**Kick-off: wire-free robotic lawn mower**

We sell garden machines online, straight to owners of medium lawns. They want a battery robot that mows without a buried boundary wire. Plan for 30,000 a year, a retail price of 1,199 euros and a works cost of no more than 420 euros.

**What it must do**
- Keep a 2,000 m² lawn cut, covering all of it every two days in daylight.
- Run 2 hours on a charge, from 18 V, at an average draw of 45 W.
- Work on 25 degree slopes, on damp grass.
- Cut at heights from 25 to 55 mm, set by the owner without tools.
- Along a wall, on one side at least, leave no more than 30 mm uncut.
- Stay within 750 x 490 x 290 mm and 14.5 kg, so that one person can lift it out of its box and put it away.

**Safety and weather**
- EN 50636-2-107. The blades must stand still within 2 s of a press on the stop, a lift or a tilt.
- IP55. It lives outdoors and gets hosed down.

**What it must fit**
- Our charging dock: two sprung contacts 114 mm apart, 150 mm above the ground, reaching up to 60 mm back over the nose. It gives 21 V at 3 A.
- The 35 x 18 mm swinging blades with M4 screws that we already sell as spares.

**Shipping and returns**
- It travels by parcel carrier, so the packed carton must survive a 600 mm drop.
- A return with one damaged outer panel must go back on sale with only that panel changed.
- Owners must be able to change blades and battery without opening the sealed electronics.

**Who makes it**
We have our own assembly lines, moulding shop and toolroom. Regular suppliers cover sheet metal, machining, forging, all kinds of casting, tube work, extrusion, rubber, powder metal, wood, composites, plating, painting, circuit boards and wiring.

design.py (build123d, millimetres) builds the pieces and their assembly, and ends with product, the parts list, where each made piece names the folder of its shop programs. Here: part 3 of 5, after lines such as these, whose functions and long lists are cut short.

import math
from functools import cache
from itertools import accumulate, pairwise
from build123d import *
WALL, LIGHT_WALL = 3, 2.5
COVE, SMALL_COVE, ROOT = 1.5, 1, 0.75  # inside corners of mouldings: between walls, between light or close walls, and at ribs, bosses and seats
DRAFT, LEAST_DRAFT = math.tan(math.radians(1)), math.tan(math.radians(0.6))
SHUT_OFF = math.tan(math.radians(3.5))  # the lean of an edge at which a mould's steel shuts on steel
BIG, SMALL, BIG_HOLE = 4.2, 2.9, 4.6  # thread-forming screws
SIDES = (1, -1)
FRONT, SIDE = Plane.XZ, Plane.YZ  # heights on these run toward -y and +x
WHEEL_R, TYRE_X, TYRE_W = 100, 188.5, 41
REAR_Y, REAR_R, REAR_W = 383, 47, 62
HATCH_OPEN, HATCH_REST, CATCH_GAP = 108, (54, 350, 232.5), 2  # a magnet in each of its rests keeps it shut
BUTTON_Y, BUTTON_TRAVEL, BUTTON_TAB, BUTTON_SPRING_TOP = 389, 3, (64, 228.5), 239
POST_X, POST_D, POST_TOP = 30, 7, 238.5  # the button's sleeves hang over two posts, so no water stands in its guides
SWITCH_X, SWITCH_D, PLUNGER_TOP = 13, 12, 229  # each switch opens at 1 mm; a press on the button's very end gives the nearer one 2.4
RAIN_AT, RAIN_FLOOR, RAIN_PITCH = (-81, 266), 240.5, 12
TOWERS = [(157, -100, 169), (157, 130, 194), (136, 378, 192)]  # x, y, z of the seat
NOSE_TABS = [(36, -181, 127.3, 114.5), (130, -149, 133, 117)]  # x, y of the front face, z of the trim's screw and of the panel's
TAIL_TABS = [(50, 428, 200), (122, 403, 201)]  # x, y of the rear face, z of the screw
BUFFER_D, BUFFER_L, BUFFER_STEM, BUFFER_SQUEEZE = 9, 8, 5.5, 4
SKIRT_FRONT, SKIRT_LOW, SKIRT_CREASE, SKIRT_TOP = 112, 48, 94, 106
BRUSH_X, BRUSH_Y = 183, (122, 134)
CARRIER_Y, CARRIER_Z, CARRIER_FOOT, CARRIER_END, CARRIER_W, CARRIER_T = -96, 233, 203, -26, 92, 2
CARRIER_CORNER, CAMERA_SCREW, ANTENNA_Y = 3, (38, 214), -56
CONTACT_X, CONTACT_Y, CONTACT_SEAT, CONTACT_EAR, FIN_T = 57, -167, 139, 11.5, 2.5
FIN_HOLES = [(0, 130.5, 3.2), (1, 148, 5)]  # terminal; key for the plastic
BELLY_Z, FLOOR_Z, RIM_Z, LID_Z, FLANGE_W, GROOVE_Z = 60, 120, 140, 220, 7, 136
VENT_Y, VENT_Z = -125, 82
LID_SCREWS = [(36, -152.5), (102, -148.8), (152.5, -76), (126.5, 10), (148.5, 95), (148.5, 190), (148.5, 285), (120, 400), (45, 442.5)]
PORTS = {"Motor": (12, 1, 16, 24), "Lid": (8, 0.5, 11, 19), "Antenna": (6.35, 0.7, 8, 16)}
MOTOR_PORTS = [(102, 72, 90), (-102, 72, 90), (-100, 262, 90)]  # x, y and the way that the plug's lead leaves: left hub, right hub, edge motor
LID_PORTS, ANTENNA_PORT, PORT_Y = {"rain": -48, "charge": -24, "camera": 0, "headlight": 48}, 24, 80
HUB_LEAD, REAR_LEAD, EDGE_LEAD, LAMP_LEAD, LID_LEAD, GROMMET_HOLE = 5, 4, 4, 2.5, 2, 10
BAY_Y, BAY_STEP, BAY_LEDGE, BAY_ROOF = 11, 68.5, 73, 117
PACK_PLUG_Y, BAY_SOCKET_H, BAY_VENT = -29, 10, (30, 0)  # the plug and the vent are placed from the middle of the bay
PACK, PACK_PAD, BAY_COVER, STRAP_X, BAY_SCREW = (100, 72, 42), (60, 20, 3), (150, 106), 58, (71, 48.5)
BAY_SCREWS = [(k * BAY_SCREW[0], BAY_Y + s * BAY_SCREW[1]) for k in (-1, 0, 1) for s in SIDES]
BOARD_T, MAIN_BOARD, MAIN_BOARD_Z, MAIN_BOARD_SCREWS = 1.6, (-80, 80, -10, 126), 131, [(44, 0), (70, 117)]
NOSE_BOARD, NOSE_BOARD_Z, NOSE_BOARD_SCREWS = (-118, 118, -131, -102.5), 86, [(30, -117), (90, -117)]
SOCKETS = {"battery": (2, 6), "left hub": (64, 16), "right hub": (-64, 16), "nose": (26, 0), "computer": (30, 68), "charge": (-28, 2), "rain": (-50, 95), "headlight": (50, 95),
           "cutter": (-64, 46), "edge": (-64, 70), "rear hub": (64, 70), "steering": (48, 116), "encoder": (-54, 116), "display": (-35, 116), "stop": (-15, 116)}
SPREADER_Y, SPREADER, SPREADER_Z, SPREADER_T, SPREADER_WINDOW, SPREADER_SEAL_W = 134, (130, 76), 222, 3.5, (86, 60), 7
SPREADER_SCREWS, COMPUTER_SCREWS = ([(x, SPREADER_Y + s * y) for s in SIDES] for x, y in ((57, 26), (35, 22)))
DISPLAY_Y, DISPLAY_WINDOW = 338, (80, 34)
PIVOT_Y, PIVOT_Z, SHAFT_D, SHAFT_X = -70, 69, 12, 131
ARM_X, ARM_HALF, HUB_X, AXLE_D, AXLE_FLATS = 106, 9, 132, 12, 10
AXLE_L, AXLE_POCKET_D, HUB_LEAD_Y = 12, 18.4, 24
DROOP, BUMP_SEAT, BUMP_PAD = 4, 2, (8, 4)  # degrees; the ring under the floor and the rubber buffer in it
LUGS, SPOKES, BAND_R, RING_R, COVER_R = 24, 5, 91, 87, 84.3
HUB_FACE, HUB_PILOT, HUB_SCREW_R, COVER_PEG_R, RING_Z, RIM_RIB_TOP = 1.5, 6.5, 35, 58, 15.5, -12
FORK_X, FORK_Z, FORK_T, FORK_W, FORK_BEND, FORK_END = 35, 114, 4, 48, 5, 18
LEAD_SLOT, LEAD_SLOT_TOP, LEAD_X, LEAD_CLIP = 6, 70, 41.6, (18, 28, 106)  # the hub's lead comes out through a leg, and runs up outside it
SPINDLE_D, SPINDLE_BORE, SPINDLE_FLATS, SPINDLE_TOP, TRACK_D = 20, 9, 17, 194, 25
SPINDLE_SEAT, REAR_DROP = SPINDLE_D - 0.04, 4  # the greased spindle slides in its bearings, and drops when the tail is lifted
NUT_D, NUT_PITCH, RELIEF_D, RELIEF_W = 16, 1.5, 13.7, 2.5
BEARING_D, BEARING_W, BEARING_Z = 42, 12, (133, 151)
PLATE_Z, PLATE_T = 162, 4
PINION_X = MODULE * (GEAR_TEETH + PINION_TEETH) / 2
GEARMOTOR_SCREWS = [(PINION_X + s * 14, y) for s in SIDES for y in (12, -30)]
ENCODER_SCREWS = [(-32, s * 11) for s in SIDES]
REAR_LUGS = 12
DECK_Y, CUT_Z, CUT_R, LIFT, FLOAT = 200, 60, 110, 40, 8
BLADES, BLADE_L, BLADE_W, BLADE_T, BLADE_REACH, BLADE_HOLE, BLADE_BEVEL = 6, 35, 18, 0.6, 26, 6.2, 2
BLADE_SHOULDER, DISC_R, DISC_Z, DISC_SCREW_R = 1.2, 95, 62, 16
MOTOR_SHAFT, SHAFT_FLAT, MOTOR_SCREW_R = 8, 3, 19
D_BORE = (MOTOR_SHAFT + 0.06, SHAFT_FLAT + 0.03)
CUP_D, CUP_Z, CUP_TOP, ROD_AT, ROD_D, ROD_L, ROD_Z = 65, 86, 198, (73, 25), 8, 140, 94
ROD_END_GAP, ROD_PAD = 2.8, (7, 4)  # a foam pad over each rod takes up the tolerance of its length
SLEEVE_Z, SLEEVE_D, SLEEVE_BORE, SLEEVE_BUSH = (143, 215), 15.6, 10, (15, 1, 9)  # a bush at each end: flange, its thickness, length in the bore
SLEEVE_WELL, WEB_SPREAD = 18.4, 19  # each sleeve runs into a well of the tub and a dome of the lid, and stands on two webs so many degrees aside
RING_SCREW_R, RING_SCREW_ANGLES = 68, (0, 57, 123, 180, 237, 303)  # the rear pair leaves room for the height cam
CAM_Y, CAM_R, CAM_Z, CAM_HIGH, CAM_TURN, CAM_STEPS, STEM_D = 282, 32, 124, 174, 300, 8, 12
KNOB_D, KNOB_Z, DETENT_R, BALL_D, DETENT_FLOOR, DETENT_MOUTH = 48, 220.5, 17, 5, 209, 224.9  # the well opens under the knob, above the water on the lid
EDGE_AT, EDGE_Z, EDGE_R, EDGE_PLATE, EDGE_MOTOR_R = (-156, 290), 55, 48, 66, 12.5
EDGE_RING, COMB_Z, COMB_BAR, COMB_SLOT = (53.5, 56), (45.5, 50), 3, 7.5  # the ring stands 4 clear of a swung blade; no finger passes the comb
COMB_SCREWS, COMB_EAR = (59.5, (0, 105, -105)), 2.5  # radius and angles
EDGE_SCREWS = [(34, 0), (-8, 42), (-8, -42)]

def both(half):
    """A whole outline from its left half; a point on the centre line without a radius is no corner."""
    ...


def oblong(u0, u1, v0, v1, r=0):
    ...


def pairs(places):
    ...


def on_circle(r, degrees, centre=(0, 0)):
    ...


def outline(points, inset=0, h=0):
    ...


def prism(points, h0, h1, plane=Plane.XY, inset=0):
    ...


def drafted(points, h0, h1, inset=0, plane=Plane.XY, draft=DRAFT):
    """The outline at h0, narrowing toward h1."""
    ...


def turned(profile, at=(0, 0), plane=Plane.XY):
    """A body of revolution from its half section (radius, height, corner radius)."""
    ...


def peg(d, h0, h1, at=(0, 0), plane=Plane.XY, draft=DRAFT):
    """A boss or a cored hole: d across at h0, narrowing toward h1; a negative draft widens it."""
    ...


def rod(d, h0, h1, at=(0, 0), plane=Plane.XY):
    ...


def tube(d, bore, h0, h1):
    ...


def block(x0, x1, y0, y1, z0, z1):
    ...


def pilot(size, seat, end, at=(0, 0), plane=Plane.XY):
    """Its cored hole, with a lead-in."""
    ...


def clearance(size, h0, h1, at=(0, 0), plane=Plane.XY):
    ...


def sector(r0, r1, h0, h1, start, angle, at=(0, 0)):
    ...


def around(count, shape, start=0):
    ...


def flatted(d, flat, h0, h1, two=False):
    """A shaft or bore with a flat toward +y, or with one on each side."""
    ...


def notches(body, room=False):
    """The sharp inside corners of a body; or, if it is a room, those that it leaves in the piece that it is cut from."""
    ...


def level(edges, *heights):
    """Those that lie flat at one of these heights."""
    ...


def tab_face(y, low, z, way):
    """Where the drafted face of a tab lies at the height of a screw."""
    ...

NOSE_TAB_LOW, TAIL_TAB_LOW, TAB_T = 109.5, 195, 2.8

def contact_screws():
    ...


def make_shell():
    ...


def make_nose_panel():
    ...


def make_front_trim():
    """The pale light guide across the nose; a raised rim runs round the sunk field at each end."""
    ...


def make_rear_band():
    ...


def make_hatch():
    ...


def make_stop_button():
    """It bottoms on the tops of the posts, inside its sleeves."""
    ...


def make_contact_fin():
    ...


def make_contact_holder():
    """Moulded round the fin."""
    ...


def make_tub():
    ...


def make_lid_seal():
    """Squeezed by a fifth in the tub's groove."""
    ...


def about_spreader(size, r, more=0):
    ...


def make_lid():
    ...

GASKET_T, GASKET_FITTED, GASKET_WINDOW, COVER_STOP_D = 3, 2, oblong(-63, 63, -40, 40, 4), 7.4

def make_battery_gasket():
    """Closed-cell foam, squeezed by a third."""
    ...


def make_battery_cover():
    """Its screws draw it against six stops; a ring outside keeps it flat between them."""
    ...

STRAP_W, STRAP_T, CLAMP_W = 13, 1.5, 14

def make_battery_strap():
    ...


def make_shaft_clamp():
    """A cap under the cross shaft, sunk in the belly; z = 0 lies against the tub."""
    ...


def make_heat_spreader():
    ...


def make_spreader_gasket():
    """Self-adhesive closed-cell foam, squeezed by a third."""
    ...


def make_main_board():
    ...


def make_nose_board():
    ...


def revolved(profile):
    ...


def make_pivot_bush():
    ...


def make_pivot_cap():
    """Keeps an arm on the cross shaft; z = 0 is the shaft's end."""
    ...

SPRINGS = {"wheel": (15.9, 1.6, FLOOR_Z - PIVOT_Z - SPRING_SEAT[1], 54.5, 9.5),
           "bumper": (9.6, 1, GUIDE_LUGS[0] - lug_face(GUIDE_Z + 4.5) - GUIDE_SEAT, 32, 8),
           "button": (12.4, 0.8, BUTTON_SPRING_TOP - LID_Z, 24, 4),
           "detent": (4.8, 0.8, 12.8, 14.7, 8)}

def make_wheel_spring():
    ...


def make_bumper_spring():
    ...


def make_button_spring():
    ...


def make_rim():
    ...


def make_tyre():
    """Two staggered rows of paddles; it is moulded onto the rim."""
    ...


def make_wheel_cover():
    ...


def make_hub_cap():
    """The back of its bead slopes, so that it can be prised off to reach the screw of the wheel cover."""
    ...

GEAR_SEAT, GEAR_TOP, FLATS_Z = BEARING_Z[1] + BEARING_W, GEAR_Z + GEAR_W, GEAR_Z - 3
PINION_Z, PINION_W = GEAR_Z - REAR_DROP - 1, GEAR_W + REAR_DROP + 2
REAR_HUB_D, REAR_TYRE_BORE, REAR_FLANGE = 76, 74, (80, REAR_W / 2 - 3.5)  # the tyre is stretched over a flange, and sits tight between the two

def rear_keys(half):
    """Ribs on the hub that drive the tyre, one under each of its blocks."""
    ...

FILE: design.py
def make_rear_tyre():
    """Blocks with two pads along the middle, and studs on both shoulders."""
    half, base, slope, lip = REAR_W / 2, REAR_R - 4, 25 * DRAFT, (REAR_FLANGE[0] - REAR_HUB_D + REAR_TYRE_BORE) / 2
    bar = drafted([(-7, -9), (0, -18), (7, -9), (7, 9), (0, 18), (-7, 9)], base - 1.5, REAR_R - 1, plane=SIDE, draft=slope)
    pads = [drafted([(-4, s * 5), (4, s * 5), (3.5, s * 10), (0, s * 14.5), (-3.5, s * 10)], REAR_R - 1.5, REAR_R, plane=SIDE, draft=slope) for s in SIDES]
    studs = [drafted([(-6, s * 17), (6, s * 17), (5, s * 24), (0, s * 30), (-5, s * 24)], base - 1.5, REAR_R - 0.5, plane=SIDE, draft=slope) for s in SIDES]
    with BuildPart() as tyre:
        with BuildSketch(Plane.XZ):
            side = [(REAR_TYRE_BORE / 2, REAR_FLANGE[1]), (lip, REAR_FLANGE[1]), (lip, half), (base - 0.4, half, 1)]
            add(outline([(r, -z, *rest) for r, z, *rest in side] + [(base, 0)] + side[::-1]))
        revolve(axis=Axis.Z)
        add(rear_keys(half + 1), mode=Mode.SUBTRACT)
        add(around(REAR_LUGS, bar.fuse(*pads)) + [copy for stud in studs for copy in around(REAR_LUGS, stud, 180 / REAR_LUGS)])
    return tyre.part


# ---------------------------------------------------------------- cutting deck and edge cutter
FINGER_Y = CAM_Y - CAM_R - DECK_Y + 5


def cup_blank():
    """The motor cup as moulded."""
    (x, y), (low, high), parting = ROD_AT, SLEEVE_Z, CUP_TOP - WALL
    sleeve = lambda r, waist: [(0, low), (r, low), (r + waist * (parting - low) * LEAST_DRAFT, parting), (r + waist * 0.1, high), (0, high)]
    flange = both([(0, -39), (39, -39, 26), (39, -7, 6), (x + 9, y - 7, 10), (x + 9, y + 9, 6), (5, 40, 6), (5, FINGER_Y + 1, 2), (0, FINGER_Y + 1)])
    finger = [(-2, CUP_TOP - 1), (-1.7, CAM_HIGH, 1.6), (1.7, CAM_HIGH, 1.6), (2, CUP_TOP - 1)]
    with BuildPart() as cup:
        add([peg(CUP_D, CUP_Z, CUP_TOP - 1, draft=-LEAST_DRAFT), drafted(flange, CUP_TOP - WALL, CUP_TOP)])
        add([turned(sleeve(SLEEVE_D / 2 - 0.3, 1), at) for at in pairs([ROD_AT])])
        web = drafted(oblong(5, math.hypot(x, y) - 20, -1.1, 1.1), CUP_TOP - 28, CUP_TOP - 1, draft=-LEAST_DRAFT)
        add([Pos(u, v) * Rot(0, 0, math.degrees(math.atan2(-v, -u)) + s * WEB_SPREAD) * web for u, v in pairs([ROD_AT]) for s in SIDES])
        add(prism(finger, -31, -FINGER_Y - 1, FRONT) & drafted(oblong(-5, 5, 20, FINGER_Y), CUP_TOP, CAM_HIGH - 1))  # rests on the height cam
        holes = [peg(CUP_D - 5.4, CUP_Z + WALL, CUP_TOP + 1, draft=-LEAST_DRAFT), rod(22.2, CUP_Z - 1, CUP_Z + 4), tube(52.8, 47.2, CUP_Z + WALL - 1.5, CUP_Z + 4)]
        holes += [turned(sleeve(SLEEVE_BORE / 2 - 0.15, -1), at) for at in pairs([ROD_AT])] + around(8, rod(4.5, CUP_Z - 1, CUP_Z + 4, (MOTOR_SCREW_R, 0)))
        add(holes, mode=Mode.SUBTRACT)
        fillet(level(notches(cup.part), CUP_Z + WALL, CUP_TOP), COVE)
        fillet(level(notches(cup.part), CUP_Z + WALL - 1.5), 0.4)  # the groove of the motor's O-ring
        fillet(notches(cup.part), SMALL_COVE)
    return cup.part


def make_motor_cup():
    with BuildPart() as cup:
        add(cup_blank())
        add([rod(SLEEVE_BORE, SLEEVE_Z[0] - 1, SLEEVE_Z[1] + 1, at) for at in pairs([ROD_AT])], mode=Mode.SUBTRACT)
    return cup.part


GUARD_R = CUT_R + 8


def make_guard():
    r = GUARD_R
    with BuildPart() as guard:
        with BuildSketch(Plane.XZ):
            add(outline([(6, CUP_Z), (26, CUP_Z), (26.1, CUP_Z - LIP_GAP), (44, CUP_Z - LIP_GAP, 4), (52, 78.5, 4), (r - 8, 76, 6), (r - 0.3, 70, 6), (r, CUT_Z - 3), (r - 2.5, CUT_Z - 3),
                         (r - 2.8, 68.8, 3.5), (r - 8.9, 73.5, 3.5), (51.1, 76, 6.5), (43, CUP_Z - 4.4, 1.5), (24, CUP_Z - 4.4), (23.9, CUP_Z - WALL), (6, CUP_Z - WALL)]))
        revolve(axis=Axis.Z)
        add(around(12, drafted(oblong(42, r - 7, -1, 1), 74, 84, draft=LEAST_DRAFT) & turned([(43.5, 83.4), (r - 10, 77.5), (r - 9, 75), (51.5, 77), (43.5, 82.4)])))
        for start, d in ((0, 6.3), (45, 9.5)):  # for its own shouldered screws, and round those of the motor
            with PolarLocations(MOTOR_SCREW_R, 4, start):
                with Locations((0, 0, CUP_Z)):
                    Hole(d / 2)
    return guard.part


BELLOWS_R, BELLOWS_WALL, BELLOWS_LIP, BELLOWS_BEAD, BELLOWS_FOLDS = (39, 52), 0.9, 1, 1.2, 8
LIP_GAP, RING_T, RING_DEEP = 1.6, 4.2, 10
BELLOWS_Z = (CUP_Z - LIP_GAP, FLOOR_Z - LIP_GAP + BELLOWS_LIP)


def bellows_folds():
    """The middle of its wall."""
    low, high = BELLOWS_Z[0] + 2.8, BELLOWS_Z[1] - 2.2
    return [(BELLOWS_R[k % 2], low + k * (high - low) / BELLOWS_FOLDS) for k in range(BELLOWS_FOLDS + 1)]


def make_bellows():
    """Seals the deck to the tub, and is soft enough for the deck's weight to draw it out; a narrow bead on each lip is squeezed by a quarter."""
    (low, high), folds, lip = BELLOWS_Z, bellows_folds(), BELLOWS_LIP
    half = BELLOWS_WALL / 2 * math.dist(*folds[:2]) / (folds[1][1] - folds[0][1])
    outside, inside = ([(r + s * half, z) for r, z in folds] for s in SIDES)
    bead = lambda r, z: [(r + 0.8, z), (r + 0.25, z + BELLOWS_BEAD), (r - 0.25, z + BELLOWS_BEAD), (r - 0.8, z)]
    return revolved([(26.6, low), (outside[0][0], low), *outside, (outside[0][0], high - lip), (60.5, high - lip), (60.5, high), *bead(58.5, high), (inside[0][0], high),
                     *inside[::-1], (inside[0][0], low + lip), *bead(29, low + lip), (26.6, low + lip)])


BELLOWS_RING_R, RING_EAR_R = 63.4, RING_SCREW_R + 5


def make_bellows_ring():
    """z = 0 lies against the tub."""
    r = BELLOWS_RING_R
    with BuildPart() as ring:
        with BuildSketch(Plane.XZ):
            Polygon((55.5, -LIP_GAP), (60.9, -LIP_GAP), (61, 0), (r, 0), (r - 0.2, -RING_DEEP), (61, -RING_DEEP), (60.8, -RING_T), (55.6, -RING_T), align=None)
        revolve(axis=Axis.Z)
        add([Rot(0, 0, angle) * drafted(oblong(r - 2, RING_EAR_R, -6, 6, 3), 0, -RING_T) for angle in RING_SCREW_ANGLES])
        add([peg(BIG + 0.4, 0, -RING_T, on_circle(RING_SCREW_R, angle), draft=-DRAFT) for angle in RING_SCREW_ANGLES], mode=Mode.SUBTRACT)
    return ring.part


STEM_SHOULDER, STEM_TOP, STEM_FLATS = LID_Z - WALL - 5.3, 231.5, [(1, 4.2), (-1, 4.6)]  # unlike flats: the knob goes on one way only


def make_height_cam():
    """The finger of the motor cup rides on its ramp; at the start the high end faces -y."""
    base, high = CAM_Z + WALL, CAM_HIGH
    steps = 24
    sections = [Rot(0, 0, 270 - CAM_TURN * k / steps) * Wire.make_polygon([(CAM_R - 7, 0, base - 2), (CAM_R + 3, 0, base - 2), (CAM_R + 3, 0, top), (CAM_R - 7, 0, top)])
                for k in range(-1, steps + 2) for top in [high - LIFT * k / steps]]
    wall = turned([(CAM_R - 6, base - 1), (CAM_R - 1, base - 1), (CAM_R - 0.1, base), (CAM_R - 0.9, high), (CAM_R - 3.5, high), (CAM_R - 4.1, base, COVE), (CAM_R - 6, base)])
    gap = Rot(0, 0, 280) * drafted([(20, 0), (40, 0), on_circle(40, 40), on_circle(20, 40)], base - 3, high + 1, draft=-DRAFT)
    with BuildPart() as cam:
        with BuildSketch(Plane.XZ):
            Polygon((6.6, CAM_Z), (CAM_R, CAM_Z), (CAM_R - 0.1, base), (9.3, base), (8.4, STEM_SHOULDER), (STEM_D / 2, STEM_SHOULDER), (STEM_D / 2 - 0.2, STEM_TOP), (0, STEM_TOP),
                    (0, STEM_SHOULDER - 2.5), (5.7, STEM_SHOULDER - 2.5), align=None)
        revolve(axis=Axis.Z)
        fillet(level(notches(cam.part), base, STEM_SHOULDER - 2.5), COVE)
        add([(wall - gap) & Solid.make_loft(sections), sector(CAM_R - 1, CAM_R + 4, CAM_Z, base, 105, 30)])
        add([drafted(oblong(-7, 7, s * y, s * 8), KNOB_Z + 2, STEM_TOP + 1, draft=-LEAST_DRAFT) for s, y in STEM_FLATS], mode=Mode.SUBTRACT)
        add(pilot(BIG, STEM_TOP, STEM_SHOULDER + 0.5), mode=Mode.SUBTRACT)
    return cam.part


DETENT_BALL_Z = DETENT_FLOOR + SPRINGS["detent"][2] + math.sqrt((BALL_D / 2) ** 2 - (SPRINGS["detent"][0] / 2 - SPRINGS["detent"][1]) ** 2)


def make_height_knob():
    top, r = STEM_TOP + 7, KNOB_D / 2
    with BuildPart() as knob:
        with BuildSketch(Plane.XZ):
            add(outline([(2.3, STEM_TOP), (STEM_D / 2 - 0.05, STEM_TOP), (STEM_D / 2 + 0.1, KNOB_Z), (8.6, KNOB_Z), (8.8, top - 2.4), (DETENT_R - 1.3, top - 2.4), (DETENT_R - 1.1, DETENT_MOUTH + 0.5), (DETENT_R + 1.1, DETENT_MOUTH + 0.5),
                         (DETENT_R + 1.3, top - 2.4), (r - 2.9, top - 2.4), (r - 2.6, KNOB_Z), (r, KNOB_Z), (r - 0.3, top, 1.5), (5.2, top), (5.1, STEM_TOP + 2.5), (2.3, STEM_TOP + 2.5)]))
        revolve(axis=Axis.Z)
        fillet(level(notches(knob.part), top - 2.4, STEM_TOP + 2.5), SMALL_COVE)
        add([drafted(oblong(-4.8, 4.8, s * (y + 0.05), s * 6.8), STEM_TOP + 0.5, KNOB_Z + 2.2, draft=LEAST_DRAFT) for s, y in STEM_FLATS])
        add(around(12, peg(5, KNOB_Z - 1, top + 1, (r + 1.5, 0), draft=-DRAFT), 15), mode=Mode.SUBTRACT)  # flutes for the fingers
        add(Rot(0, 0, 120) * block(9, r - 3, -0.6, 0.6, top - 0.5, top + 1), mode=Mode.SUBTRACT)  # pointer
        notch = rod(BALL_D, DETENT_R - 2, DETENT_R + 2, (0, DETENT_BALL_Z), SIDE)
        add([Rot(0, 0, 90 - k * CAM_TURN / CAM_STEPS) * notch for k in range(CAM_STEPS + 1)], mode=Mode.SUBTRACT)
    return knob.part


HUB_FOOT, HUB_TOP, HUB_FLANGE, HUB_BOSS = CUT_Z - 6, DISC_Z + WALL + 6, 42, 15


def make_disc_hub():
    with BuildPart() as hub:
        with BuildSketch(Plane.XY.offset(DISC_Z + WALL)):
            Circle(HUB_FLANGE / 2)
            with PolarLocations(DISC_SCREW_R, 4, 45):
                Circle(2, mode=Mode.SUBTRACT)
        extrude(amount=HUB_TOP - DISC_Z - WALL)
        add(rod(HUB_BOSS, HUB_FOOT, HUB_TOP))
        add(flatted(*D_BORE, HUB_FOOT - 1, HUB_TOP + 1), mode=Mode.SUBTRACT)
    return hub.part


def make_cutting_disc():
    top, seat = DISC_Z + WALL, CUT_Z + BLADE_SHOULDER
    with BuildPart() as disc:
        with BuildSketch(Plane.XZ):
            add(outline([(7.6, DISC_Z), (21.8, DISC_Z), (22.1, CUT_Z - 10), (24, CUT_Z - 10), (24.6, DISC_Z, 1), (DISC_R - 0.3, DISC_Z, 2), (DISC_R, top + 5), (DISC_R - 2.2, top + 5), (DISC_R - 2.8, top, 1), (7.6, top)]))
        revolve(axis=Axis.Z)
        add(around(BLADES, turned([(0, seat), (5, seat), (5.1, DISC_Z), (5, top + 5.5), (0, top + 5.5)], (CUT_R - BLADE_REACH, 0))))
        add(around(2 * BLADES, drafted(oblong(23, DISC_R - 2, -1, 1), top - 1, top + 4, draft=DRAFT), 15))
        add(around(BLADES, rod(5, seat, top + 3.5, (CUT_R - BLADE_REACH, 0))) + around(4, rod(4.5, DISC_Z - 1, top + 1, (DISC_SCREW_R, 0)), 45), mode=Mode.SUBTRACT)
    return disc.part


def make_blade():
    """The common 35 x 18 mower blade, with both long edges ground."""
    half = BLADE_W / 2
    with BuildPart() as blade:
        with BuildSketch(SIDE.offset(BLADE_REACH - BLADE_L)):
            Polygon((-half, 0), (half, 0), (half - BLADE_BEVEL, BLADE_T), (BLADE_BEVEL - half, BLADE_T), align=None)
        extrude(amount=BLADE_L, dir=(1, 0, 0))
        Hole(BLADE_HOLE / 2)
    return blade.part


EDGE_DISC_D, EDGE_DISC_T, EDGE_WINDOW_R, EDGE_WINDOW_D = 56, 6, 17, 14


def make_edge_disc():
    with BuildPart() as disc:
        with BuildSketch():
            Circle(EDGE_DISC_D / 2)
            with PolarLocations(EDGE_R - BLADE_REACH, 2):
                Circle(2, mode=Mode.SUBTRACT)
            with PolarLocations(EDGE_WINDOW_R, 2, 90):
                Circle(EDGE_WINDOW_D / 2, mode=Mode.SUBTRACT)
        extrude(amount=EDGE_DISC_T)
        add(flatted(*D_BORE, -1, EDGE_DISC_T + 1), mode=Mode.SUBTRACT)
    return disc.part


def comb_screws():
    return [on_circle(COMB_SCREWS[0], angle) for angle in COMB_SCREWS[1]]


def comb_lug(angle, half, h0, h1):
    root, end = EDGE_RING[1] - 1.5, COMB_SCREWS[0] + half
    return Rot(0, 0, angle) * drafted([(root, -half), (end, -half, half - 0.3), (end, half, half - 0.3), (root, half)], h0, h1)


def clipping_gap():
    """Lets the clippings out under the middle of the mower, far from the outside."""
    return [Rot(0, 0, angle) * drafted([(30, -18), (70, -42), (70, 42), (30, 18)], COMB_Z[1] - 1, COMB_Z[1] + 8, draft=SHUT_OFF) for angle in (-50, 50)]


def make_edge_guard():
    """Carries the edge motor, and rings the blades all round, so that nothing which bends the pod can reach them."""
    (inner, outer), top, low = EDGE_RING, EDGE_PLATE + WALL, COMB_Z[1]
    with BuildPart() as guard:
        with BuildSketch(Plane.XZ):
            add(outline([(8.1, top), (outer - 0.2, top, 3), (outer + 0.1, low), (inner + 0.1, low), (inner - 0.2, EDGE_PLATE, 1), (8.1, EDGE_PLATE)]))
        revolve(axis=Axis.Z)
        add([comb_lug(angle, 3.9, low, low + 12) for angle in COMB_SCREWS[1]])
        add(clipping_gap() + [pilot(SMALL, low, low + 9.5, at) for at in comb_screws()], mode=Mode.SUBTRACT)
        add([clearance(BIG, EDGE_PLATE - 1, top + 1, at) for at in EDGE_SCREWS] + around(3, rod(3.4, EDGE_PLATE - 1, top + 1, (EDGE_MOTOR_R, 0))), mode=Mode.SUBTRACT)
    return guard.part


def make_edge_comb():
    """Its bars lie along the way of travel: grass rises between them, fingers and toes do not."""
    (low, high), (inner, outer), pitch = COMB_Z, EDGE_RING, COMB_BAR + COMB_SLOT
    opening = peg(2 * inner - 1, high + 1, low - 1, draft=-DRAFT)
    with BuildPart() as comb:
        add([peg(2 * outer, high, low), *[comb_lug(angle, 4.5, high, high - COMB_EAR) for angle in COMB_SCREWS[1]]])
        slots = [drafted(oblong(k * pitch + COMB_BAR / 2, (k + 1) * pitch - COMB_BAR / 2, -outer, outer), high + 1, low - 1, draft=-DRAFT) for k in range(-5, 5)]
        add([slot & opening for slot in slots] + [clearance(SMALL, low, high, at) for at in comb_screws()], mode=Mode.SUBTRACT)
    return comb.part


# ---------------------------------------------------------------- standard parts
PAN_HEADS = {BIG: (8, 3.5), SMALL: (5.5, 2.4)}
BUTTON_HEADS = {3: (5.7, 1.65), 4: (7.6, 2.2), 5: (9.5, 2.75)}
NUTS, WASHERS = {3: (5.5, 2.4), 12: (18, 10.8), NUT_D: (24, 8)}, {4: (4.3, 12, 1.6), 6: (6.4, 17, 3), 12: (13, 24, 2.5)}
MOTOR_WASHER_T = 0.8
PITCHES = {3: 0.5, 4: 0.7, 5: 0.8, 6: 1, 12: 1.75}


def make_tapping_screw(d, length):
    head, high = PAN_HEADS[d]
    return revolved([(0, -length), (0.1 * d, -length), (d / 2, 0.8 * d - length), (d / 2, 0), (head / 2, 0), (head / 2, 0.58 * high), (0.325 * head, high), (0, high)])


def socket_screw(profile, key, top):
    with BuildPart() as screw:
        add(revolved(profile))
        with BuildSketch(Plane.XY.offset(top)):
            RegularPolygon(key / 2, 6, major_radius=False)
        extrude(amount=-0.55 * top, mode=Mode.SUBTRACT)
    return screw.part


def make_button_screw(d, length):
    head, high = BUTTON_HEADS[d]
    return socket_screw([(0, -length), (0.39 * d, -length), (d / 2, 0.12 * d - length), (d / 2, 0), (head / 2, 0), (head / 2, 0.15 * high), (0.45 * head, 0.4 * high), (0.21 * head, high), (0, high)], (d + 1) / 2, high)


def make_cap_screw():
    return socket_screw([(0, -16), (2.4, -16), (3, -15.4), (3, 0), (5, 0), (5, 5.4), (4.5, 6), (0, 6)], 5, 6)


def shoulder_screw(d, thread, shoulder, high, head=10):
    end = -shoulder - thread
    return socket_screw([(0, end), (d / 2 - 0.5, end), (d / 2, end + 0.5), (d / 2, -shoulder), (3, -shoulder), (3, 0), (head / 2, 0), (head / 2, high - 0.6), (head / 2 - 0.6, high), (0, high)], 3, high)


BLADE_THREAD, GUARD_THREAD, GUIDE_SHOULDER, GUIDE_THREAD = 5, 9, 50, 9.5


def make_blade_screw():
    return shoulder_screw(4, BLADE_THREAD, BLADE_SHOULDER, 2.5)


def make_guard_screw():
    """Its shoulder seats on the cup, so the soft guard is held without being crushed."""
    return shoulder_screw(4, GUARD_THREAD, WALL, 2.5, 9)


def make_bumper_guide():
    return shoulder_screw(5, GUIDE_THREAD, GUIDE_SHOULDER, 4.5)


def make_nut(d):
    flats, high = NUTS[d]
    with BuildPart() as nut:
        with BuildSketch():
            RegularPolygon(flats / 2, 6, major_radius=False)
        extrude(amount=high)
        add(turned([(d / 2, 0), (flats / 2, 0), (0.6 * flats, 0.06 * flats), (0.6 * flats, high - 0.06 * flats), (flats / 2, high), (d / 2, high)]), mode=Mode.INTERSECT)
    return nut.part


def make_lock_nut():
    with BuildPart() as nut:
        add(make_nut(AXLE_D))
        add(turned([(AXLE_D / 2, 10.8), (8.45, 10.8), (7.2, 14.4), (AXLE_D / 2, 14.4)]))
    return nut.part


def ring(outer, bore, z0, z1):
    return revolved(oblong(bore / 2, outer / 2, z0, z1))


def make_washer(d):
    bore, outer, t = WASHERS[d]
    return ring(outer, bore, 0, t)


def make_motor_washer():
    return ring(9, 4.3, 0, MOTOR_WASHER_T)


def make_retaining_ring():
    """Its six teeth spring back and bite into the bore."""
    with BuildPart() as clip:
        add(ring(8.3, 4, 0, 0.25))
        add(around(6, block(3, 5, -0.6, 0.6, -1, 1)), mode=Mode.SUBTRACT)
    return clip.part


def make_battery_pad():
    length, width, t = PACK_PAD
    return unit([block(-length / 2, length / 2, -width / 2, width / 2, -t, 0)])


def make_insert(d, length):
    return ring(d + 1, d, -length, 0)


def make_magnet(d):
    return revolved(oblong(0, d / 2, 0, 3))


def make_o_ring(bore, cord=2):
    with BuildPart() as seal:
        Torus((bore + cord) / 2, cord / 2)
    return seal.part


def make_guide_rod():
    r = ROD_D / 2
    return revolved([(0, 0), (r - 0.8, 0), (r, 0.8), (r, ROD_L - 0.8), (r - 0.8, ROD_L), (0, ROD_L)])


def make_rod_pad():
    d, t = ROD_PAD
    return revolved(oblong(0, d / 2, -t, 0))


def make_guide_bush():
    """z = 0 lies under its flange."""
    (flange, t, length), r, bore = SLEEVE_BUSH, SLEEVE_BORE / 2 + 0.025, ROD_D / 2 + 0.04
    return revolved([(bore + 0.4, t), (flange / 2, t), (flange / 2, 0), (r, 0), (r, 0.5 - length), (r - 0.4, -length), (bore, -length), (bore, t - 0.4)])


def make_wheel_buffer():
    d, t = BUMP_PAD
    return revolved([(0, 0), (d / 2, 0), (0.42 * d, -t), (0, -t)])


def make_bumper_buffer():
    stem = BUFFER_STEM / 2 + 0.15
    return revolved([(0, BUFFER_L), (BUFFER_D / 2 - 1, BUFFER_L, 1), (BUFFER_D / 2, 0), (stem, 0), (stem, -6), (stem - 0.6, -7), (0, -7)])


def make_lead_clip():
    """Springs onto the rear edge of the fork's crown, about which it is drawn."""
    (x, y, z), t, r, edge = LEAD_CLIP, 0.5, REAR_LEAD / 2, FORK_W / 2
    low, high = FORK_Z - FORK_T, FORK_Z
    jaws = prism([(edge - 10, low - t), (y + t, low - t), (y + t, low), (edge + t, low), (edge + t, high + t), (edge - 10, high + t), (edge - 10, high - 0.03), (edge, high), (edge, low), (edge - 10, low + 0.03)], x - 4, x + 4, SIDE)
    return unit([jaws, block(x - 4, x + 4, y, y + t, z, low), rod(2 * (r + t), x - 4, x + 4, (y, z), SIDE)], hollows=[rod(2 * r, x - 5, x + 5, (y, z), SIDE)])


def make_detent_ball():
    with BuildPart() as ball:
        Sphere(BALL_D / 2)
    return ball.part


def ball_track(play=0):
    return Pos(0, 0, BEARING_W / 2) * Solid.make_torus((BEARING_D + SPINDLE_D) / 4, 2.8 + play)


def make_inner_ring():
    return unit([tube(27, SPINDLE_D, 0, BEARING_W)], hollows=[ball_track(0.06)])


def make_outer_ring():
    return unit([tube(BEARING_D, 27.2, 0, BEARING_W), ball_track()])


def make_shaft_seal():
    r, lip = BEARING_D / 2 + 0.1, TRACK_D / 2
    return revolved([(r, 0), (r, 7), (r - 1.6, 7), (r - 1.6, 1.5), (lip + 2.2, 1.5), (lip + 2.2, 5.5), (lip + 0.8, 5.5), (lip - 0.1, 4.3), (lip + 0.8, 2.5), (lip + 0.8, 0)])


def make_pivot_seal():
    """A V-ring on the neck of the pivot cap; its lip wipes the knuckle."""
    return revolved([(9.6, 1.7), (9.6, 9), (12, 9), (14, 4.2), (12.4, 3), (14.3, 0), (14.3, -0.6), (13.5, -0.6), (11.7, 1.7)])


def make_grommet(bore):
    r = GROMMET_HOLE / 2
    return revolved([(bore / 2, -1.5), (r - 0.3, -1.5), (r + 0.7, 0), (r, 0), (r, WALL), (r + 1.6, WALL), (r + 1, WALL + 1.5), (bore / 2, WALL + 1.5)])


def make_spindle_plug():
    """Slit along one side; seals the lead of the rear hub in the spindle's bore."""
    r = SPINDLE_BORE / 2 + 0.55
    return revolved([(REAR_LEAD / 2, -8), (r - 0.8, -8), (r, -7), (r, 0), (REAR_LEAD / 2, 0)])


def make_vent_membrane():
    return revolved(oblong(0, 5.5, 0, 0.3))


# ---------------------------------------------------------------- bought units
def tapped(d, start, end, male=False, pitch=None):
    return {"male": male, "d": d, "pitch": pitch or PITCHES[d], "from": list(start), "to": list(end)}


def tapped_holes(threads):
    return [Solid.make_cylinder(t["d"] / 2, math.dist(t["from"], t["to"]), Plane(t["from"], z_dir=Vector(t["to"]) - Vector(t["from"]))) for t in threads if not t["male"]]


def bolt_circle(d, r, count, start, z0, z1):
    return [tapped(d, (*at, z0), (*at, z1)) for at in (on_circle(r, start + k * 360 / count) for k in range(count))]


def unit(solids, threads=(), hollows=()):
    with BuildPart() as part:
        add(solids)
        for hollow in [*hollows, *tapped_holes(threads)]:
            add(hollow, mode=Mode.SUBTRACT)
    return part.part


HUB_BACK, AXLE_END, REAR_AXLE = HUB_X - TYRE_X, HUB_X - AXLE_L + 0.5 - TYRE_X, 60
HUB_AXLE_THREADS = [tapped(6, (0, 0, AXLE_END), (0, 0, AXLE_END + 15))]
HUB_THREADS = bolt_circle(5, HUB_SCREW_R, SPOKES, 36, HUB_FACE, HUB_FACE - 9) + [tapped(5, (0, 0, HUB_PILOT), (0, 0, HUB_PILOT - 10))]
REAR_AXLE_THREADS = [tapped(AXLE_D, (0, 0, s * (FORK_X + 1)), (0, 0, s * REAR_AXLE), True) for s in SIDES]


def make_hub_stator():
    """Its flatted axle is tapped for the screw that draws it into the arm; the lead leaves through its back."""
    z = HUB_BACK
    body = turned([(0, z), (15, z), (15, z + 3), (37, z + 3), (39, z + 5), (39, z + 8), (20, z + 8), (20, z + 30), (0, z + 30)])
    return unit([body, flatted(AXLE_D, AXLE_FLATS / 2, AXLE_END, z, True)], HUB_AXLE_THREADS)


def make_hub_rotor():
    z = HUB_BACK + 8.5
    return unit([turned([(20.05, z), (40, z, 1), (40, -24), (47, -24, 2), (47, HUB_FACE, 1.5), (15, HUB_FACE), (15, HUB_PILOT, 0.6), (0, HUB_PILOT), (0, z + 21.6), (20.05, z + 21.6)])], HUB_THREADS)


def make_rear_stator():
    """An elbow leads its cable out through the slot of the left leg; -x is up."""
    half, low, high = LEAD_SLOT / 2 - 0.3, WASHERS[AXLE_D][1] / 2 + 1, LEAD_SLOT_TOP - REAR_R - 2
    elbow = [block(-high, -low, -half, half, REAR_W / 2 - 0.5, LEAD_X + half)]
    return unit([rod(34, -FORK_X, FORK_X), flatted(AXLE_D, AXLE_FLATS / 2, -REAR_AXLE, REAR_AXLE, True), *elbow])


def make_rear_rotor():
    half, (flange, seat) = REAR_W / 2 - 1, REAR_FLANGE
    side = [(17.05, half), (flange / 2, half, 1), (flange / 2, seat), (REAR_HUB_D / 2, seat)]
    return unit([turned([(r, -z, *rest) for r, z, *rest in side] + side[::-1]), *rear_keys(seat + 1)])


def motor_shaft(back, shoulder, end):
    """An output shaft with a flat from its shoulder to its end, which is tapped M4."""
    return unit([rod(MOTOR_SHAFT, back, shoulder), flatted(MOTOR_SHAFT, SHAFT_FLAT, shoulder, end)], shaft_thread(shoulder, end))


def shaft_thread(shoulder, end):
    return [tapped(4, (0, 0, end), (0, 0, end + math.copysign(10, shoulder - end)))]


CUTTER_FACE, CUTTER_TOP, EDGE_FACE, EDGE_TOP, EDGE_DISC_Z = CUP_Z + WALL, CUP_Z + WALL + 60, EDGE_PLATE + WALL, EDGE_PLATE + WALL + 28, EDGE_Z + BLADE_SHOULDER
CUTTER_SHAFT, EDGE_SHAFT, STEERING_SHAFT = (HUB_TOP, HUB_FOOT + 0.5), (EDGE_DISC_Z + EDGE_DISC_T, EDGE_DISC_Z + 0.5), (PINION_Z, PINION_Z + PINION_W - 0.5)
MOTOR_THREADS, GUARD_THREADS = (bolt_circle(4, MOTOR_SCREW_R, 4, start, CUTTER_FACE, CUTTER_FACE + 8) for start in (45, 0))
CUTTER_THREADS = MOTOR_THREADS + GUARD_THREADS
EDGE_THREADS = bolt_circle(3, EDGE_MOTOR_R, 3, 0, EDGE_FACE, EDGE_FACE + 7)
GEARMOTOR_THREADS = [tapped(4, (x - PINION_X, y, PLATE_Z), (x - PINION_X, y, PLATE_Z - 8)) for x, y in GEARMOTOR_SCREWS]


def motor_case(d, spigot, face, top, threads):
    bore = MOTOR_SHAFT / 2 + 0.05
    return unit([turned([(bore, face - 2), (spigot / 2, face - 2), (spigot / 2, face), (d / 2, face, 1), (d / 2, top, 2), (0, top), (0, top - 4), (bore, top - 4)])], threads)


def make_cutter_motor():
    return motor_case(57, 22, CUTTER_FACE, CUTTER_TOP, CUTTER_THREADS)


def make_cutter_shaft():
    return motor_shaft(CUTTER_TOP - 4.1, *CUTTER_SHAFT)


def make_edge_motor():
    return motor_case(36, 16, EDGE_FACE, EDGE_TOP, EDGE_THREADS)


def make_edge_shaft():
    return motor_shaft(EDGE_TOP - 4.1, *EDGE_SHAFT)

GEARMOTOR_Z, GEARMOTOR_END = PLATE_Z - 15.5, -95


def make_gearmotor():
    case = [prism(oblong(-20, 20, -38, 20, 5), PLATE_Z - 30, PLATE_Z), rod(30, 37, -GEARMOTOR_END, (0, GEARMOTOR_Z), FRONT), rod(14, PLATE_Z, PLATE_Z + 3)]
    return unit(case, GEARMOTOR_THREADS, [rod(MOTOR_SHAFT + 0.1, PLATE_Z - 26, PLATE_Z + 4)])


def make_gearmotor_shaft():
    return motor_shaft(PLATE_Z - 25.9, *STEERING_SHAFT)


ENCODER_Z, ENCODER_T = PLATE_Z + PLATE_T, 3


def make_encoder_ring():
    return ring(48, 36, GEAR_TOP - WALL - 3, GEAR_TOP - WALL)


def make_encoder_head():
    """Reads the angle from the field's direction, and a lifted tail from its strength: the ring drops from 4.8 to 0.8 above it."""
    body = [prism(oblong(-36, -19, -15, 15, 2), ENCODER_Z, ENCODER_Z + ENCODER_T), prism(oblong(-25, -19, -5, 5, 1), ENCODER_Z, GEAR_TOP - WALL - REAR_DROP - 3.8)]
    return unit(body, hollows=[rod(3.4, ENCODER_Z, ENCODER_Z + ENCODER_T, at) for at in ENCODER_SCREWS])


def make_battery():
    length, width, high = PACK
    return unit([prism(oblong(-length / 2, length / 2, -width / 2, width / 2, 4), 0, high), prism(oblong(-11, 11, PACK_PLUG_Y - 4, PACK_PLUG_Y + 4, 2), high, high + 8)])


def make_battery_socket():
    """z = 0 lies on the roof of the bay, inside the hull; the pack's plug rises into it, with play to find its way."""
    body = [prism(oblong(-18, 18, -9, 9, 2), 0, 2), prism(oblong(-13.8, 13.8, -5.8, 5.8, 2.8), -WALL, BAY_SOCKET_H)]
    return unit(body, hollows=[prism(oblong(-11.7, 11.7, -4.7, 4.7, 2.7), -WALL - 1, 3.5)])


COMPUTER, COMPUTER_T, COMPUTER_SEAT = (82, 56), 12, 10


def make_computer():
    holes = [rod(d, -COMPUTER_T, top, at) for at in pairs(COMPUTER_SCREWS) for d, top in ((3.4, 0), (6.5, -COMPUTER_SEAT))]
    return unit([prism(about_spreader(COMPUTER, 3), -COMPUTER_T, 0)], hollows=holes)


PANEL_NUT_T, PORT_THREAD, PORT_BACK = 2.5, 10, 12


def make_panel_nut(d, flats):
    with BuildPart() as nut:
        with BuildSketch():
            RegularPolygon(flats / 2, 6, major_radius=False)
            Circle(d / 2, mode=Mode.SUBTRACT)
        extrude(amount=PANEL_NUT_T)
    return nut.part


def make_port_socket(kind):
    """z = 0 is the outer face of the wall; it goes in from inside, so the plug of its own lead passes no hole."""
    r = PORTS[kind][0] / 2
    return revolved([(0, -PORT_BACK), (r, -PORT_BACK), (r, -WALL - 2.5), (r + 3, -WALL - 2.5), (r + 3, -WALL), (r, -WALL), (r, PORT_THREAD - 0.5), (r - 0.5, PORT_THREAD), (0, PORT_THREAD)])


def plug_outlet(kind):
    """Where the lead leaves an angled plug: how far out along x, and how high."""
    d, _, _, high = PORTS[kind]
    return d + 4, high - d / 3 - 1


def make_port_plug(kind):
    (d, _, _, high), (reach, z), foot = PORTS[kind], plug_outlet(kind), PANEL_NUT_T + 1
    r = d / 2
    body = turned([(r, foot), (r + 1.4, foot), (r + 1.4, PORT_THREAD + 2), (r + 0.6, PORT_THREAD + 2), (r + 0.6, high, 1.5), (0, high), (0, PORT_THREAD), (r, PORT_THREAD)])
    return unit([body, rod(0.65 * d, 0, reach, (0, z), SIDE)])


REAR_PLUG, REAR_PLUG_AT = (8.4, 40), (100, 190)  # slim enough for the spindle's bore


def make_rear_plug():
    """Both halves, mated."""
    r, half = REAR_PLUG[0] / 2, REAR_PLUG[1] / 2
    return revolved([(0, -half), (r - 1.4, -half), (r, 5 - half), (r, half - 5), (r - 1.4, half), (0, half)])


def make_plug_clip():
    """z = 0 is stuck to the floor."""
    r = REAR_PLUG[0] / 2
    jaws = rod(2 * r + 2.4, -5, 5, (0, r + 1.5), FRONT)
    return unit([block(-9, 9, -9, 9, 0, 1.2), jaws], hollows=[rod(2 * r - 0.06, -6, 6, (0, r + 1.5), FRONT), block(0.7 - r, r - 0.7, -6, 6, r + 1.5, 3 * r + 3)])


def make_display():
    length, width = DISPLAY_WINDOW
    keys = [rod(9, 2, 3, at) for at in [(x, -14) for x in (-32, -16, 0, 16, 32)]]
    body = [prism(oblong(-length / 2 - 6, length / 2 + 6, -width / 2 - 6, width / 2 + 6, 5), 0, 2), prism(oblong(0.3 - length / 2, length / 2 - 0.3, 0.3 - width / 2, width / 2 - 0.3, 2), -12, 0)]
    return unit(body + keys, hollows=[prism(oblong(-30, 30, -5, 17, 2), 1.5, 2)])


CAMERA_FACE, CAMERA_TOP, DEPTH_EYE = -109, 238, (7, 229.5)
CAMERA_THREADS = [tapped(3, (x, CARRIER_Y, z), (x, CARRIER_Y - 7, z)) for x, z in pairs([CAMERA_SCREW])]


def make_camera():
    """The stereo pair below; the depth camera and its emitter above."""
    body = prism(both([(0, 200), (46, 200, 4), (46, 222, 4), (34, CAMERA_TOP, 4), (0, CAMERA_TOP)]), -CARRIER_Y, -CAMERA_FACE, FRONT)
    hoods = [block(-0.8, 0.8, CAMERA_FACE - 3, CAMERA_FACE, 224, 235)] + [rod(7, -CAMERA_FACE, -CAMERA_FACE + 2.5, at, FRONT) for at in pairs([DEPTH_EYE])]
    return unit([body, *hoods], CAMERA_THREADS, [rod(4.5, -CAMERA_FACE + 1.5, -CAMERA_FACE + 3, at, FRONT) for at in pairs([DEPTH_EYE])])


def make_lens():
    return revolved([(0, 0), (7.5, 0), (7.5, 3), (6, 3), (5.5, 2.2), (3, 3.3, 4), (0, 3.5)])


def make_depth_lens():
    return revolved([(0, 0), (2.2, 0), (2.2, 1), (1.2, 1.5, 2), (0, 1.6)])


def make_emitter_window():
    return unit([prism(oblong(-1.5, 1.5, -1.5, 1.5, 0.3), 0, 1.2)])


def make_satellite_antenna():
    return unit([prism(oblong(-17.5, 17.5, -17.5, 17.5, 3), 0, 7)])


def make_radio_antenna():
    return unit([prism(oblong(-25, 25, -8, 8, 1), -0.8, 0)])


SWITCH_BACK, PLUNGER_D = 15, 5


def make_stop_switch():
    """z = 0 is the top of the lid."""
    r, bore = SWITCH_D / 2, PLUNGER_D / 2 + 0.05
    return revolved([(0, -SWITCH_BACK), (r, -SWITCH_BACK), (r, 0), (r + 1.5, 0), (r + 1.5, 1.5), (bore + 1, 4), (bore, 4), (bore, -6 - BUTTON_TRAVEL), (0, -6 - BUTTON_TRAVEL)])


def make_switch_plunger():
    top = PLUNGER_TOP - LID_Z
    return revolved([(0, -5), (PLUNGER_D / 2, -5), (PLUNGER_D / 2, top, 1), (0, top)])


LAMP_EAR = 1.5


def make_headlight():
    """y = 0 lies against the tabs of the shell."""
    x = NOSE_TABS[0][0]
    return unit([prism(oblong(-27, 27, -3.2, 3.2, 1), 0, 11, FRONT), prism(oblong(-x - 4, x + 4, -3.2, 3.2, 2), -LAMP_EAR, 0, FRONT)], hollows=[rod(3.2, -2, 1, (s * x, 0), FRONT) for s in SIDES])


def make_brush():
    """z = 0 lies under the skirt; the bristles point at the tread."""
    front, back = BRUSH_Y[0] - 10, BRUSH_Y[1] + 5
    body = [prism(oblong(-5, 5, front, back, 1), -12, 0), block(-12, 12, front, front + 6, -17, -9)]
    tufts = [rod(3.4, -front, -WHEEL_R - 4, (x, -13), FRONT) for x in range(-10, 11, 4)]
    return unit(body + tufts, hollows=[rod(0.8 * SMALL, -10, 0, (0, y)) for y in BRUSH_Y])


# ---------------------------------------------------------------- places
def from_below(x, y, z):
    return Pos(x, y, z) * Rot(180, 0, 0)


def from_behind(x, y, z):
    return Pos(x, y, z) * Rot(-90, 0, 0)


def from_ahead(x, y, z):
    return Pos(x, y, z) * Rot(90, 0, 0)


def outward(side, x, y, z):
    return Pos(side * x, y, z) * Rot(0, side * 90, 0)


def spots(threads):
    return [t["from"][:2] for t in threads]


WHEELS = [outward(s, TYRE_X, 0, WHEEL_R) for s in SIDES]
REAR_WHEEL = outward(1, 0, REAR_Y, REAR_R)
PIVOT, STEERING, PINION, DECK, CAM, EDGE = Pos(0, PIVOT_Y, PIVOT_Z), Pos(0, REAR_Y), Pos(PINION_X, REAR_Y), Pos(0, DECK_Y), Pos(0, CAM_Y), Pos(*EDGE_AT)
BLADE_PIVOTS = [DECK * Rot(0, 0, k * 360 / BLADES) * Pos(CUT_R - BLADE_REACH, 0, CUT_Z) for k in range(BLADES)] + [EDGE * Rot(0, 0, a) * Pos(EDGE_R - BLADE_REACH, 0, EDGE_Z) for a in (0, 180)]
BLADE_FOLD = 180 - math.degrees(math.asin((BLADE_W + WASHERS[4][1]) / 2 / (EDGE_R - BLADE_REACH)))  # an edge blade folds back until it meets the washer on the shaft
FLIP = Rot(180, 0, 0)
COVER_Z, SKIRT_UNDER, LID_UNDER = BAY_STEP - GASKET_FITTED, SKIRT_TOP - LIGHT_WALL, LID_Z - WALL
RAIN_PINS = [(RAIN_AT[0], RAIN_AT[1] + s * RAIN_PITCH / 2) for s in SIDES]
PORT_PLACES = {"Motor": [Pos(x, y, FLOOR_Z) * Rot(0, 0, way) * FLIP for x, y, way in MOTOR_PORTS],
               "Lid": [Pos(x, PORT_Y, LID_Z) * Rot(0, 0, -90) for x in LID_PORTS.values()], "Antenna": [Pos(ANTENNA_PORT, PORT_Y, LID_Z) * Rot(0, 0, -90)]}
REAR_PLUG_Z = FLOOR_Z + WALL + 1.5 + REAR_PLUG[0] / 2
TERMINAL_Z, RADIO_AT = FIN_HOLES[0][1], (48, 262)


def tab_back(y, z):
    return tab_face(y + TAB_T, NOSE_TAB_LOW, z, 1)


LAMP_AT = (0, tab_back(*NOSE_TABS[0][1:3]), NOSE_TABS[0][2])


# ---------------------------------------------------------------- words for the product's lists
UP, DOWN, LEFT, AHEAD, BEHIND = [0, 0, 1], [0, 0, -1], [1, 0, 0], [0, -1, 0], [0, 1, 0]
GREY, PALE, GRAPHITE, BLACK = "#8e8d92 paint", "#c4c0c6 plastic", "#353437 plastic", "#19191a plastic"


def copies(name, count, first=1):
    return [f"{name}-{k}" for k in range(first, first + count)]


def nth(k, *names):
    return [f"{name}-{k}" for name in names]


def put(names, way, travel=40):
    return {"put": [names] if isinstance(names, str) else names, "from": list(way), "travel": travel}


def group(name, first, *steps):
    return {"group": name, "steps": [{"put": [first] if isinstance(first, str) else first}, *steps]}


def hinge(name, on, moves, at, axis, **more):
    return {"name": name, "type": "hinge", "on": on, "moves": moves, "at": list(at), "axis": axis, **more}


def slide(name, moves, at, axis, low, high):
    return {"name": name, "type": "slide", "on": "frame", "moves": moves, "at": list(at), "axis": axis, "range": [low, high]}


def lead(d, *route):
    """A cable through spots (x, y, z), with a direction where it is set; a word names the body that carries the spots after it."""
    body, spots = "frame", []
    for item in route:
        if isinstance(item, str):
            body = item
        else:
            spots.append((body, Vector(item[:3]), item[3:]))
    through = []
    for k, (body, spot, way) in enumerate(spots):
        way = Vector(way[0]) if way else (spot - spots[k - 1][1]).normalized() + (spots[k + 1][1] - spot).normalized()
        through.append([body, [round(v, 2) for v in spot], [round(v, 3) for v in way.normalized()]])
    return {"d": d, "finish": "black rubber", "through": through}


def socket(name, rise=8):
    """The start of a lead in its plug on the main board."""
    return [(*SOCKETS[name], MAIN_BOARD_Z + BOARD_T + z, UP) for z in (0, rise)]


def port_back(kind, k):
    """The end of a lead in the back of a panel socket, inside the hull."""
    place = PORT_PLACES[kind][k]
    return (*(place * Pos(0, 0, -PORT_BACK)).position, list(Plane(place).z_dir))


def port_plug(kind, k):
    """The start of a lead in its plug, outside the hull."""
    place, (reach, z) = PORT_PLACES[kind][k], plug_outlet(kind)
    return (*(place * Pos(reach, 0, z)).position, list(Plane(place).x_dir))


def service_loop(x, y, reach=60):
    """Forward and back again under the lid, so that it can be raised by 130 with the lead plugged in."""
    return [(x, y - 12, 153, AHEAD), (x, y - reach, 153, AHEAD), (x, y - reach - 12, 165, UP), (x, y - reach, 177, BEHIND)]


def under_cover(x):
    """A bight ahead of the computer's fins, so that the cover can be raised to reach the plugs; then on toward the nose."""
    return [(x, 40, 224), (x + 12, 18, 214, LEFT), (x + 24, 4, 208, AHEAD), (x + 12, -10, 203, [-1, 0, 0]), (x, -26, 197, [0, -3, -1])]


if __name__ == "__main__":
    long_screw, screw, short_screw = (make_tapping_screw(BIG, length) for length in (19, 16, 13))
    long_small_screw, small_screw = (make_tapping_screw(SMALL, length) for length in (13, 9.5))
    m3x6, m3x8, m3x16, m4x8, m4x10, m5x10 = (make_button_screw(*size) for size in ((3, 6), (3, 8), (3, 16), (4, 8), (4, 10), (5, 10)))
    m3_nut, m12_nut, m4_washer, m6_washer, m12_washer = make_nut(3), make_lock_nut(), make_washer(4), make_washer(6), make_washer(AXLE_D)
    fin, holder, magnet, lens, brush, radio = make_contact_fin(), make_contact_holder(), make_magnet(8), make_lens(), make_brush(), make_radio_antenna()
    grommet, small_magnet, motor_washer, guard_screw = make_grommet(LID_LEAD), make_magnet(6), make_motor_washer(), make_guard_screw()
    sockets, plugs = ({kind: make(kind) for kind in PORTS} for make in (make_port_socket, make_port_plug))
    nuts = {kind: make_panel_nut(d, flats) for kind, (d, _, flats, _) in PORTS.items()}
    switch, plunger, switch_nut = make_stop_switch(), make_switch_plunger(), make_panel_nut(SWITCH_D, 14)
    guide_bush, rod_pad, wheel_buffer, bumper_buffer = make_guide_bush(), make_rod_pad(), make_wheel_buffer(), make_bumper_buffer()
    stator, rotor, rim, tyre, wheel_cover, hub_cap = make_hub_stator(), make_hub_rotor(), make_rim(), make_tyre(), make_wheel_cover(), make_hub_cap()
    clamp, bush, pivot_cap, pivot_seal, cap_screw = make_shaft_clamp(), make_pivot_bush(), make_pivot_cap(), make_pivot_seal(), make_cap_screw()
    wheel_spring, bumper_spring, button_spring = make_wheel_spring(), make_bumper_spring(), make_button_spring()
    inner_ring, outer_ring, guide_rod, bumper_guide = make_inner_ring(), make_outer_ring(), make_guide_rod(), make_bumper_guide()
    blade, blade_screw, m4_insert, m5_insert = make_blade(), make_blade_screw(), make_insert(4, 6), make_insert(5, 8)
    vent_membrane = make_vent_membrane()
    assembly = Compound(children=[
        Pos() * make_tub(),  # Tub-1
        Pos() * make_lid_seal(),  # Lid seal-1
        Pos() * make_lid(),  # Lid-1
        *[Pos(x, y, RIM_Z + WALL) * screw for x, y in pairs(LID_SCREWS)],  # Lid screw
        *[place * sockets["Motor"] for place in PORT_PLACES["Motor"]],  # Motor socket
        *[place * nuts["Motor"] for place in PORT_PLACES["Motor"]],  # Motor socket nut
        *[place * plugs["Motor"] for place in PORT_PLACES["Motor"]],  # Motor plug
        *[place * sockets["Lid"] for place in PORT_PLACES["Lid"]],  # Lid socket
        *[place * nuts["Lid"] for place in PORT_PLACES["Lid"]],  # Lid socket nut
        *[place * plugs["Lid"] for place in PORT_PLACES["Lid"]],  # Lid plug
        *[place * sockets["Antenna"] for place in PORT_PLACES["Antenna"]],  # Antenna socket
        *[place * nuts["Antenna"] for place in PORT_PLACES["Antenna"]],  # Antenna socket nut
        *[place * plugs["Antenna"] for place in PORT_PLACES["Antenna"]],  # Antenna plug
        Pos(*REAR_PLUG_AT, FLOOR_Z + WALL) * make_plug_clip(),  # Plug clip-1
        from_behind(*REAR_PLUG_AT, REAR_PLUG_Z) * make_rear_plug(),  # Rear plug-1
        *[Pos(*at) * vent_membrane for at in ((0, VENT_Y, VENT_Z), (BAY_VENT[0], BAY_Y + BAY_VENT[1], COVER_Z))],  # Vent membrane
        Pos(0, BAY_Y + PACK_PLUG_Y, BAY_ROOF + WALL) * make_battery_socket(),  # Battery socket-1
        Pos(0, BAY_Y, BAY_ROOF) * make_battery_pad(),  # Battery pad-1
        Pos(0, BAY_Y, BAY_LEDGE) * make_battery(),  # Battery-1
        Pos(0, BAY_Y, BAY_LEDGE - STRAP_T) * make_battery_strap(),  # Battery strap-1
        *[from_below(s * STRAP_X, BAY_Y, BAY_LEDGE - STRAP_T) * short_screw for s in SIDES],  # Strap screw
        Pos(0, BAY_Y, COVER_Z) * make_battery_gasket(),  # Battery gasket-1
        Pos(0, BAY_Y, COVER_Z) * make_battery_cover(),  # Battery cover-1
        *[from_below(x, y, COVER_Z - LIGHT_WALL) * screw for x, y in BAY_SCREWS],  # Bay screw
        Pos(0, 0, MAIN_BOARD_Z) * make_main_board(),  # Main board-1
        *[Pos(x, y, MAIN_BOARD_Z + BOARD_T) * small_screw for x, y in pairs(MAIN_BOARD_SCREWS)],  # Main board screw
        Pos(0, 0, NOSE_BOARD_Z) * make_nose_board(),  # Nose board-1
        *[Pos(x, y, NOSE_BOARD_Z + BOARD_T) * small_screw for x, y in pairs(NOSE_BOARD_SCREWS)],  # Nose board screw
        Pos(0, 0, LID_Z) * make_spreader_gasket(),  # Spreader gasket-1
        Pos() * make_heat_spreader(),  # Heat spreader-1
        *[Pos(x, y, SPREADER_Z + SPREADER_T) * short_screw for x, y in pairs(SPREADER_SCREWS)],  # Spreader screw
        Pos(0, 0, SPREADER_Z) * make_computer(),  # Computer-1
        *[from_below(x, y, SPREADER_Z - COMPUTER_SEAT) * m3x16 for x, y in pairs(COMPUTER_SCREWS)],  # Computer screw
        *[Pos(x, y, LID_UNDER) * radio for x, y in pairs([RADIO_AT])],  # Radio antenna
        Pos(0, DISPLAY_Y, LID_Z) * make_display(),  # Display-1
        *[Pos(s * SWITCH_X, BUTTON_Y, LID_Z) * switch for s in SIDES],  # Stop switch
        *[Pos(s * SWITCH_X, BUTTON_Y, LID_Z) * plunger for s in SIDES],  # Switch plunger
        *[from_below(s * SWITCH_X, BUTTON_Y, LID_UNDER) * switch_nut for s in SIDES],  # Switch nut
        Pos() * make_stop_button(),  # Stop button-1
        *[Pos(s * POST_X, BUTTON_Y, LID_Z) * button_spring for s in SIDES],  # Button spring
        Pos() * make_hatch(),  # Hatch-1
        *[Pos(x, y, z) * small_magnet for x, y, z in pairs([HATCH_REST])],  # Hatch magnet
        *[from_below(x, y, z - CATCH_GAP) * small_magnet for x, y, z in pairs([HATCH_REST])],  # Lid magnet
        Pos() * make_shell(),  # Shell-1
        *[from_below(x, y, z - WALL) * short_screw for x, y, z in pairs(TOWERS)],  # Tower screw
        Pos() * make_nose_panel(),  # Nose panel-1
        *[from_behind(x, tab_back(y, z), z) * long_small_screw for x, y, _, z in pairs(NOSE_TABS)],  # Nose screw
        Pos() * make_front_trim(),  # Front trim-1
        Pos(*LAMP_AT) * make_headlight(),  # Headlight-1
        *[from_behind(x, tab_back(y, z) + LAMP_EAR * (abs(x) < 100), z) * long_small_screw for x, y, z, _ in pairs(NOSE_TABS)],  # Trim screw
        Pos() * make_rear_band(),  # Rear band-1
        *[from_ahead(x, tab_face(y - TAB_T, TAIL_TAB_LOW, z, -1), z) * small_screw for x, y, z in pairs(TAIL_TABS)],  # Band screw
        *[Pos(s * CONTACT_X, CONTACT_Y) * fin for s in SIDES],  # Contact fin
        *[Pos(s * CONTACT_X, CONTACT_Y) * holder for s in SIDES],  # Contact holder
        *[from_below(x, y, CONTACT_SEAT - WALL) * small_screw for x, y in contact_screws()],  # Contact screw
        *[outward(s, CONTACT_X + FIN_T / 2, CONTACT_Y, TERMINAL_Z) * m3x6 for s in SIDES],  # Terminal screw
        *[outward(s, CONTACT_X - FIN_T / 2, CONTACT_Y, TERMINAL_Z) * FLIP * m3_nut for s in SIDES],  # Terminal nut
